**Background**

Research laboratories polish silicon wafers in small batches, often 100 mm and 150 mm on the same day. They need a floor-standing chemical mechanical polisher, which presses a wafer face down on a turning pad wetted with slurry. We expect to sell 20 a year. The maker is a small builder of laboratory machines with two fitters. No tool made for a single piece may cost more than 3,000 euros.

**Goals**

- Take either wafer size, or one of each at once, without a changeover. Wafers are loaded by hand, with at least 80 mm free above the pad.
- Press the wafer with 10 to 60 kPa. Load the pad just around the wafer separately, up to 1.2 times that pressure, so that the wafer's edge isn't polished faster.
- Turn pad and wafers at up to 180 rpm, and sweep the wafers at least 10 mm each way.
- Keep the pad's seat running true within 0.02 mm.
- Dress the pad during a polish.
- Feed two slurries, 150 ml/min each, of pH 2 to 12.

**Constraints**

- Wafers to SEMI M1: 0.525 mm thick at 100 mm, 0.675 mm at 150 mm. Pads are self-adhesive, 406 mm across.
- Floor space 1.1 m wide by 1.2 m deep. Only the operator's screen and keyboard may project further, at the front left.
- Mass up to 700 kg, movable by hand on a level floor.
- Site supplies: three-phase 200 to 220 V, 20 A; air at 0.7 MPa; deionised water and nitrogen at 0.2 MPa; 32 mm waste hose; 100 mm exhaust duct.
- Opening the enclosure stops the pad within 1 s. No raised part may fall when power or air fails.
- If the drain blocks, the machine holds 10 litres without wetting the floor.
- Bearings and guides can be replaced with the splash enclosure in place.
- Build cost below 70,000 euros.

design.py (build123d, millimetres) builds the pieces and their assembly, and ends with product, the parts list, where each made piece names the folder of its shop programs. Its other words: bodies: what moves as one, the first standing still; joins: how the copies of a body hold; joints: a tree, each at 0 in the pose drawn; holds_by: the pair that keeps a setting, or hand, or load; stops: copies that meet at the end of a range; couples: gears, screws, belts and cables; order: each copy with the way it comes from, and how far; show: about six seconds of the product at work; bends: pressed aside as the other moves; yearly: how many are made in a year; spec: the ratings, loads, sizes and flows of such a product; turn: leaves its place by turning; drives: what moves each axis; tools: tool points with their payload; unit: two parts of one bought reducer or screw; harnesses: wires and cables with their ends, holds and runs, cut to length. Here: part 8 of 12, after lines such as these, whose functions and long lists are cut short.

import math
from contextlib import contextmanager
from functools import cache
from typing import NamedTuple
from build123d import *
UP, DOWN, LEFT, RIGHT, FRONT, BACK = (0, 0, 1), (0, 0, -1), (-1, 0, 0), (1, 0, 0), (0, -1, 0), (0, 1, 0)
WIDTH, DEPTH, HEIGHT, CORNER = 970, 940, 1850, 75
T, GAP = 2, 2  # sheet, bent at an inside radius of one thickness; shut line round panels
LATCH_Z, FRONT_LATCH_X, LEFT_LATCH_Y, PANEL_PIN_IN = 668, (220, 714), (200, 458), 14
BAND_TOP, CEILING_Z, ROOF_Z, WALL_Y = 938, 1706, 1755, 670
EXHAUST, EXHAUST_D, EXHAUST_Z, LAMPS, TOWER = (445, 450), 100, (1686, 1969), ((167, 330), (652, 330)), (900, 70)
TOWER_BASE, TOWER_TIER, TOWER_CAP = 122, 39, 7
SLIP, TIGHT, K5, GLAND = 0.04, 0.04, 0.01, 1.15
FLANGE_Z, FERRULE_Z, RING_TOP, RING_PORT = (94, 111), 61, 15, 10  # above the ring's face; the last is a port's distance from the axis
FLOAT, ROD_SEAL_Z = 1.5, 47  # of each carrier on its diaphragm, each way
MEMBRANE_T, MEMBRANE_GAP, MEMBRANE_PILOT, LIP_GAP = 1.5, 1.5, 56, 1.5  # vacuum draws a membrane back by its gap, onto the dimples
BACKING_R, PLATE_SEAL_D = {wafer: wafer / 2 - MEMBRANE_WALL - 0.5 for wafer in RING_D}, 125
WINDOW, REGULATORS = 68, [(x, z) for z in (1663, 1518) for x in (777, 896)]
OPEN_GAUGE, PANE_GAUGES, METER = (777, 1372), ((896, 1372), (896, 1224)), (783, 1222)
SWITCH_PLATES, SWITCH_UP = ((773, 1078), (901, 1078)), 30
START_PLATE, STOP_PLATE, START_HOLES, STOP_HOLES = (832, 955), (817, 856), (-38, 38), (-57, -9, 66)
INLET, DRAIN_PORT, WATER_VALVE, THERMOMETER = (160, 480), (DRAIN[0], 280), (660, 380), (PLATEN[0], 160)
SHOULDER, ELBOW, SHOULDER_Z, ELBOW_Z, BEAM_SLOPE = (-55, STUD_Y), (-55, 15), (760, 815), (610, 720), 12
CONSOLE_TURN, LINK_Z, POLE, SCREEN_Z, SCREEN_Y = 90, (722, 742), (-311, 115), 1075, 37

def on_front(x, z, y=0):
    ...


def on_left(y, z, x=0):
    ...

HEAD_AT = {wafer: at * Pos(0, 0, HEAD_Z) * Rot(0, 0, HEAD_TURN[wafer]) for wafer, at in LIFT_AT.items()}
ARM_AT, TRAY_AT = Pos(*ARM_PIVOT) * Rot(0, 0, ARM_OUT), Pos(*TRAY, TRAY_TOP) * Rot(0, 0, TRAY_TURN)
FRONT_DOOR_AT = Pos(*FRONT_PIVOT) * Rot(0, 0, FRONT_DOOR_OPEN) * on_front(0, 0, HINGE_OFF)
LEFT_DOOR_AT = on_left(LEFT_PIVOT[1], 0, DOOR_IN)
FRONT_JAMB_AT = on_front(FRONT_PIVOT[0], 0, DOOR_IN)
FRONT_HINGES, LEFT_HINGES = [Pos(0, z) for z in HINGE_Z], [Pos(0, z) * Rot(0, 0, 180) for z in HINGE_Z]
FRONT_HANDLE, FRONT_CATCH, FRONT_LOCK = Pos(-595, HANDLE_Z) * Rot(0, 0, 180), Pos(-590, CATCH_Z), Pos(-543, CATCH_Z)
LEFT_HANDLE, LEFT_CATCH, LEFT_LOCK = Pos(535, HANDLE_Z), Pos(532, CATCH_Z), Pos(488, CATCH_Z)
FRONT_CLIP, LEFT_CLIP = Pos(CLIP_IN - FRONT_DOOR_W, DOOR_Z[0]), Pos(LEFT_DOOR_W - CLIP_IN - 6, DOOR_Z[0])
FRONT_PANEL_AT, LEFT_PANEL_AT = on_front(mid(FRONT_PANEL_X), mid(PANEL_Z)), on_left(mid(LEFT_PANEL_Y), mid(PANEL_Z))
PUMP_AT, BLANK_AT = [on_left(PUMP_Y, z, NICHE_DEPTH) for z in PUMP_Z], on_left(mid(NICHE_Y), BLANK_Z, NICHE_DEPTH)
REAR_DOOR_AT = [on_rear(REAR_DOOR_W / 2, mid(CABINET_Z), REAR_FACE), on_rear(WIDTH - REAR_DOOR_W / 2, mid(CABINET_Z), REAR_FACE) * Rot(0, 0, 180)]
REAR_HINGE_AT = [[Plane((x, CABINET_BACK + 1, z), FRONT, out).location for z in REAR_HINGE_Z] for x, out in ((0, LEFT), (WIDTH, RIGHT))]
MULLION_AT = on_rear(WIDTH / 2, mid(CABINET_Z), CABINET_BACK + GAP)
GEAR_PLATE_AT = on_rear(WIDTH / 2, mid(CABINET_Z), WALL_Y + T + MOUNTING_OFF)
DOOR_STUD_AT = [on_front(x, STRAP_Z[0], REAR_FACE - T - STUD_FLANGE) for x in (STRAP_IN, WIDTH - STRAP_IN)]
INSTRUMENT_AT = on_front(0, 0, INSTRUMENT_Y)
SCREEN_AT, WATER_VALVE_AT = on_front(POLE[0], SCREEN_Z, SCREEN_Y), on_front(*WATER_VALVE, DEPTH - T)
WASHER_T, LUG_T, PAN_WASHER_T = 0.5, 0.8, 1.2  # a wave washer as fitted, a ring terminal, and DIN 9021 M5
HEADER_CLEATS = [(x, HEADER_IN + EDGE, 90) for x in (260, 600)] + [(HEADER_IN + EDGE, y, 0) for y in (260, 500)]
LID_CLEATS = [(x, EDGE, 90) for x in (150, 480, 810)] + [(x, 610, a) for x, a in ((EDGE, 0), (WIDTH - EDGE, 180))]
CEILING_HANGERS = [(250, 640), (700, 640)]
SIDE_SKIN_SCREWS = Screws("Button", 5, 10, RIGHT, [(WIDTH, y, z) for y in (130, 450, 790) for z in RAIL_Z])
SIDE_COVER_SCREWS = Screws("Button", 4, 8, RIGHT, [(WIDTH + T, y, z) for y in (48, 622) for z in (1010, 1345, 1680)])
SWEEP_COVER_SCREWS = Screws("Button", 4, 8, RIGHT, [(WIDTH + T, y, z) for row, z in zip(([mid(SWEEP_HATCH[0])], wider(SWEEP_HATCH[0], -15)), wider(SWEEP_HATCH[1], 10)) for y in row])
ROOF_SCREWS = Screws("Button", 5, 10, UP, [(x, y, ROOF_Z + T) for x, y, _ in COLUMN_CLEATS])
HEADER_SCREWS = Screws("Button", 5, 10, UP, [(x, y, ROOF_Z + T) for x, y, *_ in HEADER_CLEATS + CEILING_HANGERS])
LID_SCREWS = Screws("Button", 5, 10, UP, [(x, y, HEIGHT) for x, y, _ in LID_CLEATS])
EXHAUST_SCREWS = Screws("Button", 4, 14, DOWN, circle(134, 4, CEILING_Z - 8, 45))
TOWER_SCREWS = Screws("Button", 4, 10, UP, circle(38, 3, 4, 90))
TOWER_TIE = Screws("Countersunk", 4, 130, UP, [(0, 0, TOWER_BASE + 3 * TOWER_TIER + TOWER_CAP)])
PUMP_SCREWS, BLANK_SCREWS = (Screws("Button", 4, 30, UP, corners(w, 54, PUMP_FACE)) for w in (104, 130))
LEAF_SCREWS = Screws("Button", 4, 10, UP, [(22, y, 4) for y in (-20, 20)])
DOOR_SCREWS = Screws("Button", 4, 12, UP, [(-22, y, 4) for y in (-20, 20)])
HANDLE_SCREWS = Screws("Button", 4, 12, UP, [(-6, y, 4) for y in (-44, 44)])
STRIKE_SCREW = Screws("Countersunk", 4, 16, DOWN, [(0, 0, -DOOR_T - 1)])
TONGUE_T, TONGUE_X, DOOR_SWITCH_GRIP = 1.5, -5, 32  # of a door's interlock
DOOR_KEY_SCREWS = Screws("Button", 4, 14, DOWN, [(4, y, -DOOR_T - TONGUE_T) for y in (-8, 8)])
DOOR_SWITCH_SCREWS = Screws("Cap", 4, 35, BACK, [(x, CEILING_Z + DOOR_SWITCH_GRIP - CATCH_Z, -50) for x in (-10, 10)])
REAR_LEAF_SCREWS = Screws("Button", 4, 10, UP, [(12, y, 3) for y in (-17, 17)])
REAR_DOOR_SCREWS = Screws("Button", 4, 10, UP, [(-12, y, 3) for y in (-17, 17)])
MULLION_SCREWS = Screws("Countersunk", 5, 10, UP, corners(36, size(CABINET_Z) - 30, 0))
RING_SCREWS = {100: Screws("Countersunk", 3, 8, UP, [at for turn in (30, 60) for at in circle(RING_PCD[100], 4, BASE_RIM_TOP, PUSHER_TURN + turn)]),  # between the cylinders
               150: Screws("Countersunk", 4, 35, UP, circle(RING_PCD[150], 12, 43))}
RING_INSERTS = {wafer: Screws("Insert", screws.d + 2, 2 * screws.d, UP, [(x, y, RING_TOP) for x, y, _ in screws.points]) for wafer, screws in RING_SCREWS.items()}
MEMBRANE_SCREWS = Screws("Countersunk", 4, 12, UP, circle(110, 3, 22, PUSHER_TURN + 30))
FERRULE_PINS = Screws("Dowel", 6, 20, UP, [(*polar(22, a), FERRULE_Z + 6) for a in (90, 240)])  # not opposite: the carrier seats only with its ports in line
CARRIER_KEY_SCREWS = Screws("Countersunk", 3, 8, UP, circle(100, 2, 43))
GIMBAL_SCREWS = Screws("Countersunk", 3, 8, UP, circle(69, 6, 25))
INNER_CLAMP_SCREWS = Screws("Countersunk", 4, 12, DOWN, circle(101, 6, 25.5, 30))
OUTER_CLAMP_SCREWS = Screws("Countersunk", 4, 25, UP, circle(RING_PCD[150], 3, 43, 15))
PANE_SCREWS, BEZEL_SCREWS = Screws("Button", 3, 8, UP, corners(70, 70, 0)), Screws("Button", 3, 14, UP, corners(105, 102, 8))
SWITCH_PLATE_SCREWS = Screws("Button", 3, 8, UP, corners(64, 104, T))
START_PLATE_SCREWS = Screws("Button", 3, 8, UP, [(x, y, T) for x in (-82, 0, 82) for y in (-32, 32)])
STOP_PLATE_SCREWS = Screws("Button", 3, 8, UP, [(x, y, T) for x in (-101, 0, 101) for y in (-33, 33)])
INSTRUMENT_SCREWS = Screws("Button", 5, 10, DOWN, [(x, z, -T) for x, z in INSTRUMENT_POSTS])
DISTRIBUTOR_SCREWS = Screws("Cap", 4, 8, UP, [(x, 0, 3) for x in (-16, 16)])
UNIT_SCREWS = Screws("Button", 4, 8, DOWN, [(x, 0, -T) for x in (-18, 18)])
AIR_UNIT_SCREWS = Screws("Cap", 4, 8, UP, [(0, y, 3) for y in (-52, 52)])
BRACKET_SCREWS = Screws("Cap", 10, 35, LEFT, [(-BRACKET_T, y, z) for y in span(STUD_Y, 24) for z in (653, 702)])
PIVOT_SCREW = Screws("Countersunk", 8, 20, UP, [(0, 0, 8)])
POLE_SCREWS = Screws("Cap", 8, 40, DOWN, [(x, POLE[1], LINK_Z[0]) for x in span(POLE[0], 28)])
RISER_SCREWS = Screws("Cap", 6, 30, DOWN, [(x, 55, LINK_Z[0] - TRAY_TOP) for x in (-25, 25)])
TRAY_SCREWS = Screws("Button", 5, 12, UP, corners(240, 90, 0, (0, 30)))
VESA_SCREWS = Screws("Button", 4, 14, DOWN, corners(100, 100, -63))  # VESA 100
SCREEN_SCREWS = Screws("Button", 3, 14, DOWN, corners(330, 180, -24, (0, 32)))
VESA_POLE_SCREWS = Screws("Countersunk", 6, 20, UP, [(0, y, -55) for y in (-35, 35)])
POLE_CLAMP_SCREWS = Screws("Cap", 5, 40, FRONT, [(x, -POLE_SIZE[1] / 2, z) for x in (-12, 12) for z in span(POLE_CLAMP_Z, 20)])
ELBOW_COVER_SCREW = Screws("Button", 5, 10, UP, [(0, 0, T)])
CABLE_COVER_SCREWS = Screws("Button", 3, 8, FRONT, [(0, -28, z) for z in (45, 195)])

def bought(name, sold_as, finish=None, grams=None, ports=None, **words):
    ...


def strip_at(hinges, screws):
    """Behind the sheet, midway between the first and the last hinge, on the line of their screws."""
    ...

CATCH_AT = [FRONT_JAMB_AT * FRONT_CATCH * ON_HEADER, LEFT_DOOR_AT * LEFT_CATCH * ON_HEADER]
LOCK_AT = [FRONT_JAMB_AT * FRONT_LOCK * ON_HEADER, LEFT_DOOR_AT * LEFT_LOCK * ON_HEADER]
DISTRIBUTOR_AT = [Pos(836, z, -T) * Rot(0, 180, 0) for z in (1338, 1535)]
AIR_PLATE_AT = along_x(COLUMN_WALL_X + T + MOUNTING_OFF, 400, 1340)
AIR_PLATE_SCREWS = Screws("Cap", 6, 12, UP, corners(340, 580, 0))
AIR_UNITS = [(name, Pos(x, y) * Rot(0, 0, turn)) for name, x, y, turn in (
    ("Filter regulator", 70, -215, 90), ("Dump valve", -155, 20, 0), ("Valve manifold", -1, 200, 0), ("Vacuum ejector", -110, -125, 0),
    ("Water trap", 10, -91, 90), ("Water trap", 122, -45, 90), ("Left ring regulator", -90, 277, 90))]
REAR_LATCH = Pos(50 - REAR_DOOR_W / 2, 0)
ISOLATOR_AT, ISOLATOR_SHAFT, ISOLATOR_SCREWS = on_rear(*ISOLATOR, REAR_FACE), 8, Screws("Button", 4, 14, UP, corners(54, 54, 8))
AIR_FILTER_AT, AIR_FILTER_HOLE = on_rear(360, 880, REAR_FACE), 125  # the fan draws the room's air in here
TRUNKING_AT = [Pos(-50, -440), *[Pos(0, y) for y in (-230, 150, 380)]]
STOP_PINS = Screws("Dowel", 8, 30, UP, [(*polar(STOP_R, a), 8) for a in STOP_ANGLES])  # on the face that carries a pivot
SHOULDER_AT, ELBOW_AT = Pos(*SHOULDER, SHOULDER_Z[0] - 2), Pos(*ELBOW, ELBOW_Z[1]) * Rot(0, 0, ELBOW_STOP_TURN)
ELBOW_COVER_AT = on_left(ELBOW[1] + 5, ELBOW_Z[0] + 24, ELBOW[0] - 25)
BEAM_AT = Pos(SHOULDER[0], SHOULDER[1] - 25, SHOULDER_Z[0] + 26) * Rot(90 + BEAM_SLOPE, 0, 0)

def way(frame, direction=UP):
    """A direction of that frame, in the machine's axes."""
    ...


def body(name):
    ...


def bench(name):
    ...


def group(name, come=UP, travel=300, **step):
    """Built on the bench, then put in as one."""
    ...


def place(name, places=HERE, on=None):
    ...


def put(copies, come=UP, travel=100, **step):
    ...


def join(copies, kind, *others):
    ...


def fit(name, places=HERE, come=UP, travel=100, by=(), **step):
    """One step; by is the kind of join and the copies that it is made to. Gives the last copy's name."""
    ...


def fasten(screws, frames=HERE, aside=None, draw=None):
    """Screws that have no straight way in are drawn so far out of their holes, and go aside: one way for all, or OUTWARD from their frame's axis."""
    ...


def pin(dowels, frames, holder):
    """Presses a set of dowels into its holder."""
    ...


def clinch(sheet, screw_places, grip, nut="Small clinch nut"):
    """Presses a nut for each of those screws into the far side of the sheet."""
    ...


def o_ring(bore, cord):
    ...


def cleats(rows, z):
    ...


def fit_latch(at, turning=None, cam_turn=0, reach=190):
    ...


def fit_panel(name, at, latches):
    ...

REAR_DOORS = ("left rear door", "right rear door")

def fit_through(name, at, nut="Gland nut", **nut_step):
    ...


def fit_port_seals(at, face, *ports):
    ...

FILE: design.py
def build_right_head():
    at = HEAD_AT[150]
    with body("right head"):
        with group("carrier 150", path=[[0, 0, -20], [-60, -500, 0]]):
            with body("carrier float"):
                fit("Carrier base 150", at)
                with group("membrane plate", DOWN):
                    fit("Membrane plate 150", at)
                    fit(o_ring(PLATE_SEAL_D, 2), at * Pos(0, 0, RING_TOP - 0.75))
                    fit(o_ring(MEMBRANE_PILOT, 1.5), at * Pos(0, 0, RING_TOP + GLAND / 2))
                fasten(MEMBRANE_SCREWS, at)
                fit(o_ring(MEMBRANE_PILOT, 1.5), at * Pos(0, 0, 22 - GLAND / 2))
                fit("Gimbal", at)
                fasten(GIMBAL_SCREWS, at)
                fit(o_ring(7.5, 1.5), at * Pos(0, 0, ROD_SEAL_Z))
            with group("carrier housing"):
                housing = fit("Carrier housing 150", at)
                fit("Gimbal bush", at, DOWN, by=("press", housing))
                pin(FERRULE_PINS, at, housing)
                fit("Rolling diaphragm", at, DOWN)
                fit("Inner clamp ring", at, DOWN)
                fasten(INNER_CLAMP_SCREWS, at)
            with body("carrier float"):
                fit("Outer clamp ring", at)
                fasten(OUTER_CLAMP_SCREWS, at)
                fit("Membrane 150", at, DOWN)
                with group("retaining ring 150", DOWN):
                    fit("Retaining ring 150", at)
                    fit("Ring insert", RING_INSERTS[150].places(at))
                fasten(RING_SCREWS[150], at)
            fit("Carrier key", [at, at * Rot(0, 0, 180)])
            fasten(CARRIER_KEY_SCREWS, at)
            fit_port_seals(at, FERRULE_Z, 0, RING_PORT)
        for name, path in (("Clamp back half", [way(at, (0, 50, 0)), [110, 0, 0], [0, 0, 800]]), ("Clamp front half", [way(at, (0, -400, 0))])):
            fit(name, at * Pos(0, 0, FERRULE_Z), by=("clamp", housing, "Right head shaft-1"), path=path)


def build_instruments():
    panes = [on_front(*at) for at in PANE_GAUGES]
    fit("Gauge pane", panes, BACK)
    fasten(PANE_SCREWS, panes)
    with group("regulators", path=[[0, 57, 0], [0, 0, 700]]):
        clinch(fit("Instrument plate", INSTRUMENT_AT), DISTRIBUTOR_SCREWS.places([INSTRUMENT_AT * at for at in DISTRIBUTOR_AT]), 3 + T)
        for names, spots in ((("Ring regulator", "Ring regulator display"), REGULATORS[:1]), (("Regulator", "Regulator display"), REGULATORS[1::2]),
                             (("Conditioner regulator", "Conditioner regulator display"), REGULATORS[2:3]), (("Gauge regulator", "Gauge dial"), (OPEN_GAUGE, *PANE_GAUGES))):
            frames = [INSTRUMENT_AT * Pos(*at) for at in spots]
            put(place(names[0], frames) + place(names[1], frames), FRONT)
            fasten(UNIT_SCREWS, frames)
    fasten(INSTRUMENT_SCREWS, INSTRUMENT_AT)
    for name, at in zip(("Main distributor", "Head distributor"), DISTRIBUTOR_AT):
        fit(name, INSTRUMENT_AT * at, BACK)
        fasten(DISTRIBUTOR_SCREWS, INSTRUMENT_AT * at)
    bezel = fit("Meter bezel", on_front(*METER), FRONT)
    fasten(BEZEL_SCREWS, on_front(*METER))
    meter = on_front(*METER, -8)
    put(place("Meter", meter) + place("Meter display", [meter * Pos(0, y) for y in (22, -5)]), FRONT)
    join("Meter-1", "snap", bezel)
    join(["Meter display-1", "Meter display-2"], "glue", "Meter-1")  # displays come built into their instruments
    for name, (x, z), heights in zip(("Vacuum plate", "Pressure plate"), SWITCH_PLATES, ([SWITCH_UP], [SWITCH_UP, -SWITCH_UP])):
        plate = fit(name, on_front(x, z), FRONT)
        fasten(SWITCH_PLATE_SCREWS, on_front(x, z))
        for up in heights:
            switch, display = (place(part, on_front(x, z + up, -T))[0] for part in ("Pressure switch", "Pressure display"))
            put([switch, display], FRONT)
            join(switch, "clamp", plate)
            join(display, "glue", switch)
    for name, spot, holes, screws, cap in (("Start plate", START_PLATE, START_HOLES, START_PLATE_SCREWS, "Green cap"),
                                           ("Stop plate", STOP_PLATE, STOP_HOLES, STOP_PLATE_SCREWS, "Yellow cap")):
        seats = [on_front(*spot) * Pos(x, 0, T) for x in holes]
        with group(name.lower(), FRONT):
            fit(name, on_front(*spot))
            fit("Selector", seats[0], FRONT)
            put(place("Push button", seats[1]) + place(cap, seats[1]), FRONT)
            for seat in seats[2:]:
                fit("Stop guard", seat, FRONT)
                fit("Emergency stop", seat * Pos(0, 0, 2), FRONT)
            fit("Ring nut", [seat * Pos(0, 0, -T) for seat in seats], BACK)
        fasten(screws, on_front(*spot))
    with group("air plate", RIGHT):
        fit("Air plate", AIR_PLATE_AT)
        for name, at in AIR_UNITS:
            fit(name, AIR_PLATE_AT * at, RIGHT)
            fasten(AIR_UNIT_SCREWS, AIR_PLATE_AT * at)
    fasten(AIR_PLATE_SCREWS, AIR_PLATE_AT)

def build_roof():
    with group("roof", UP, 300):
        header = fit("Header")
        with group("ceiling", DOWN, 100):
            ceiling = fit("Ceiling", by=("weld", header))
            clinch(ceiling, EXHAUST_SCREWS.places(Pos(*EXHAUST)), 8 + T)
            clinch(ceiling, DOOR_SWITCH_SCREWS.places(LOCK_AT), DOOR_SWITCH_GRIP)
        fit("Tapped cleat", cleats(HEADER_CLEATS, ROOF_Z), by=("weld", header))
        fit("Ceiling hanger", [Pos(*at, CEILING_Z + T) for at in CEILING_HANGERS], by=("weld", ceiling))
        fit("Door switch", LOCK_AT)
        fasten(DOOR_SWITCH_SCREWS, LOCK_AT)
        with group("fascia"):
            fascia = fit("Roof fascia")
            fit("Roof soffit", come=DOWN, by=("weld", fascia))
            fit("Tapped cleat", cleats(LID_CLEATS, HEIGHT - T), by=("weld", fascia))
        fasten(HEADER_SCREWS)
        with group("exhaust", DOWN):
            pipe = fit("Exhaust pipe", Pos(*EXHAUST))
            fit("Exhaust flange", Pos(*EXHAUST), DOWN, by=("weld", pipe))
        fasten(EXHAUST_SCREWS, Pos(*EXHAUST))
        fit("Downlight", [Pos(*at, CEILING_Z) for at in LAMPS], DOWN, by=("snap", ceiling))
        fit_through("Pad thermometer", Pos(*THERMOMETER, CEILING_Z) * Rot(180, 0, 0))
        for catch in CATCH_AT:
            fit("Magnet catch", catch, way(catch), by=("clamp", header))  # by its own clip
    fasten(ROOF_SCREWS)
    fit("Name plate", on_front(222, 1806), FRONT, by=("glue", fascia))
    with bench("roof lid"):
        foot = Pos(*TOWER, HEIGHT)
        clinch(fit("Roof lid"), TOWER_SCREWS.places(foot), 4 + T)
        tiers = [place(name, foot * Pos(0, 0, TOWER_BASE + k * TOWER_TIER))[0] for k, name in enumerate(("Green lens", "Amber lens", "Red lens", "Tower cap"))]
        put(place("Tower base", foot) + tiers)
        fit("Tower tie screw", TOWER_TIE.places(foot), travel=TOWER_TIE.length)
        fasten(TOWER_SCREWS, foot)


def close_roof():
    put(["@roof lid"], UP, 150)
    fasten(LID_SCREWS)


def build_doors():
    bought("Nut M4", "ISO4032 M4", "stainless steel")
    for name, at, jamb, hinges, handle, catch, lock, clip in (
            ("Front door", FRONT_DOOR_AT, FRONT_JAMB_AT, FRONT_HINGES, FRONT_HANDLE, FRONT_CATCH, FRONT_LOCK, FRONT_CLIP),
            ("Left door", LEFT_DOOR_AT, LEFT_DOOR_AT, LEFT_HINGES, LEFT_HANDLE, LEFT_CATCH, LEFT_LOCK, LEFT_CLIP)):
        out, leaves, fixed = way(at), [at * hinge for hinge in hinges], [jamb * hinge for hinge in hinges]
        with body(name.lower()), group(name.lower(), way(jamb), 100):
            door = fit(name, at)
            put(place("Hinge door leaf", leaves) + place("Hinge frame leaf", fixed, "frame"), out)
            fasten(DOOR_SCREWS, leaves)
            fit("Door pull", at * handle, out)
            fasten(HANDLE_SCREWS, at * handle)
            fit("Interlock key", at * lock, way(at, DOWN))
            fasten(DOOR_KEY_SCREWS, at * lock)
            fit("Nut M4", [at * lock * Pos(x, y) for x, y, _ in DOOR_KEY_SCREWS.points], out, 20)
            fit("Strike clip", at * clip, DOWN, 20, by=("clamp", door))
            fit("Catch strike", at * catch, way(at, DOWN))
            fit("Strike button", at * catch, out)
            fasten(STRIKE_SCREW, at * catch)
        fasten(LEAF_SCREWS, fixed)
    fit("Cabinet mullion", MULLION_AT, BACK)
    fasten(MULLION_SCREWS, MULLION_AT)
    for name, leaf, at, hinges, stud in zip(REAR_DOORS, ("Isolator door", "Rear door"), REAR_DOOR_AT, REAR_HINGE_AT, DOOR_STUD_AT):
        with body(name), group(name, path=[way(hinges[0], (0, 0, 30)), [0, 100, 0]]):
            door = fit(leaf, at)
            if name == REAR_DOORS[0]:
                clinch(door, ISOLATOR_SCREWS.places(ISOLATOR_AT), 8 + T)
            fit("Hinge nut strip", strip_at(hinges, REAR_DOOR_SCREWS), FRONT, 30, by=("weld", door))
            fit("Door earth stud", stud, FRONT, 30, by=("weld", door))
            fit_lug_nut(stud, (0, 0, 40))
            fit_latch(at * REAR_LATCH, name.replace("door", "latch"), 90)
            put(place("Cabinet hinge door leaf", hinges) + place("Cabinet hinge frame leaf", hinges, "frame"), way(hinges[0]))
            fasten(REAR_DOOR_SCREWS, hinges)
        fasten(REAR_LEAF_SCREWS, hinges)
    with body(REAR_DOORS[0]):
        put(place("Isolator plate", ISOLATOR_AT) + place("Isolator knob", ISOLATOR_AT), BACK, 40)
        fasten(ISOLATOR_SCREWS, ISOLATOR_AT)
        fit("Air filter", AIR_FILTER_AT, BACK, 40, by=("snap", "Isolator door-1"))


def build_covers():
    fit("Pump blank", BLANK_AT, LEFT)
    fasten(BLANK_SCREWS, BLANK_AT)
    fit("Rating plate", on_left(875, 745), LEFT, by=("glue", "Base skin-1"))
    fit_panel("Front panel", FRONT_PANEL_AT, FRONT_LATCH_X)
    fit("Side skin", come=RIGHT, travel=150)
    fasten(SIDE_SKIN_SCREWS)
    fit("Column cover", come=RIGHT)
    fasten(SIDE_COVER_SCREWS)
    fit("Sweep cover", come=RIGHT)
    fasten(SWEEP_COVER_SCREWS)
    for k, at in enumerate(TRUNKING_AT):
        fit("Duct cover", GEAR_PLATE_AT * at, BACK, 250, by=("snap", f"Wiring duct-{k + 1}"))


def fit_pivot(name, at, holder):
    fit(name, at, by=("press", holder))
    fit("Stop pin", STOP_PINS.places(at * Pos(0, 0, -STOP_PINS.length)), by=("press", holder))
    fit("Friction washer", at * Pos(0, 0, 2))


def fit_pivot_cap(centre, top):
    fit("Pivot wave washer", Pos(*centre, top), travel=30)
    fit("Pivot cap", Pos(*centre, top + WASHER_T), travel=30)
    fasten(PIVOT_SCREW, Pos(*centre, top + WASHER_T))


def build_console():
    fit_panel("Left panel", LEFT_PANEL_AT, LEFT_LATCH_Y)
    bracket = fit("Console bracket", come=LEFT)
    fasten(BRACKET_SCREWS)
    fit_pivot("Shoulder pivot", SHOULDER_AT, bracket)
    with body("console arm"), group("console arm", UP, 70):
        beam = fit("Console beam", BEAM_AT)
        shoulder = fit("Shoulder knuckle", Pos(*SHOULDER), BACK, by=("weld", beam))
        elbow = fit("Elbow knuckle", Pos(*ELBOW), FRONT, by=("weld", beam))
        fit("Elbow cover", ELBOW_COVER_AT, LEFT)
        fasten(ELBOW_COVER_SCREW, ELBOW_COVER_AT)
        fit("Console cable tray", BEAM_AT, way(BEAM_AT, FRONT))
        fasten(CABLE_COVER_SCREWS, BEAM_AT)
        for z, come in ((SHOULDER_Z[0], DOWN), (SHOULDER_Z[1] - 20, UP)):
            fit("Pivot bush", Pos(*SHOULDER, z), come, by=("press", shoulder))
        fit_pivot("Elbow pivot", ELBOW_AT, elbow)
    fit_pivot_cap(SHOULDER, SHOULDER_Z[1])
    with body("console"):
        with group("console"):
            link = fit("Console link")
            fit("Pivot bush", Pos(*ELBOW, LINK_Z[0]), by=("press", link))
            fit("Screen pole", Pos(*POLE))
            fasten(POLE_SCREWS)
            fit("Pole cable clamp", Pos(*POLE), BACK)
            fasten(POLE_CLAMP_SCREWS, Pos(*POLE))
            fit("Tray riser", TRAY_AT)
            fasten(RISER_SCREWS, TRAY_AT)
            tray = fit("Keyboard tray", TRAY_AT)
            fasten(TRAY_SCREWS, TRAY_AT)
            fit("Screen plate", SCREEN_AT, FRONT)
            fasten(VESA_POLE_SCREWS, SCREEN_AT)
            put([place(name, SCREEN_AT)[0] for name in ("Computer case", "Screen bezel", "Screen")], FRONT)
            join("Screen-1", "glue", "Screen bezel-1")  # the computer comes assembled
            fasten(SCREEN_SCREWS, SCREEN_AT)
            fasten(VESA_SCREWS, SCREEN_AT)
        with body("console arm"):
            fit_pivot_cap(ELBOW, LINK_Z[1])
        fit("Keyboard", TRAY_AT * Pos(-6, -8), by=("rests", tray))
        fit("Mouse", TRAY_AT * Pos(226, -18), by=("rests", tray))


# Wiring and hoses. Each harness is laid at its step of the order, and brings its tie mounts; but for console and conditioner

HARNESSES = []
PLUG_LENGTH = {"pluggable": 10, "D-sub": 34, "RJ45": 22, "USB-A": 24, "M8": 30, "M12": 40, "M17": 52, "M23": 64, "ferrule": 5, "ring": 11}
CORE_COLOURS = ("white", "brown", "green", "yellow", "grey", "pink", "blue", "red", "black", "violet")  # DIN 47100
MOTOR_NETS, ENCODER_NETS, EARTH = ("U", "V", "W", "PE"), ("5V", "0V", "DATA+", "DATA-", "CLOCK+", "CLOCK-"), "green-yellow"
PATCH_CABLE = ("Cat6 flexible patch cable", 5.5)
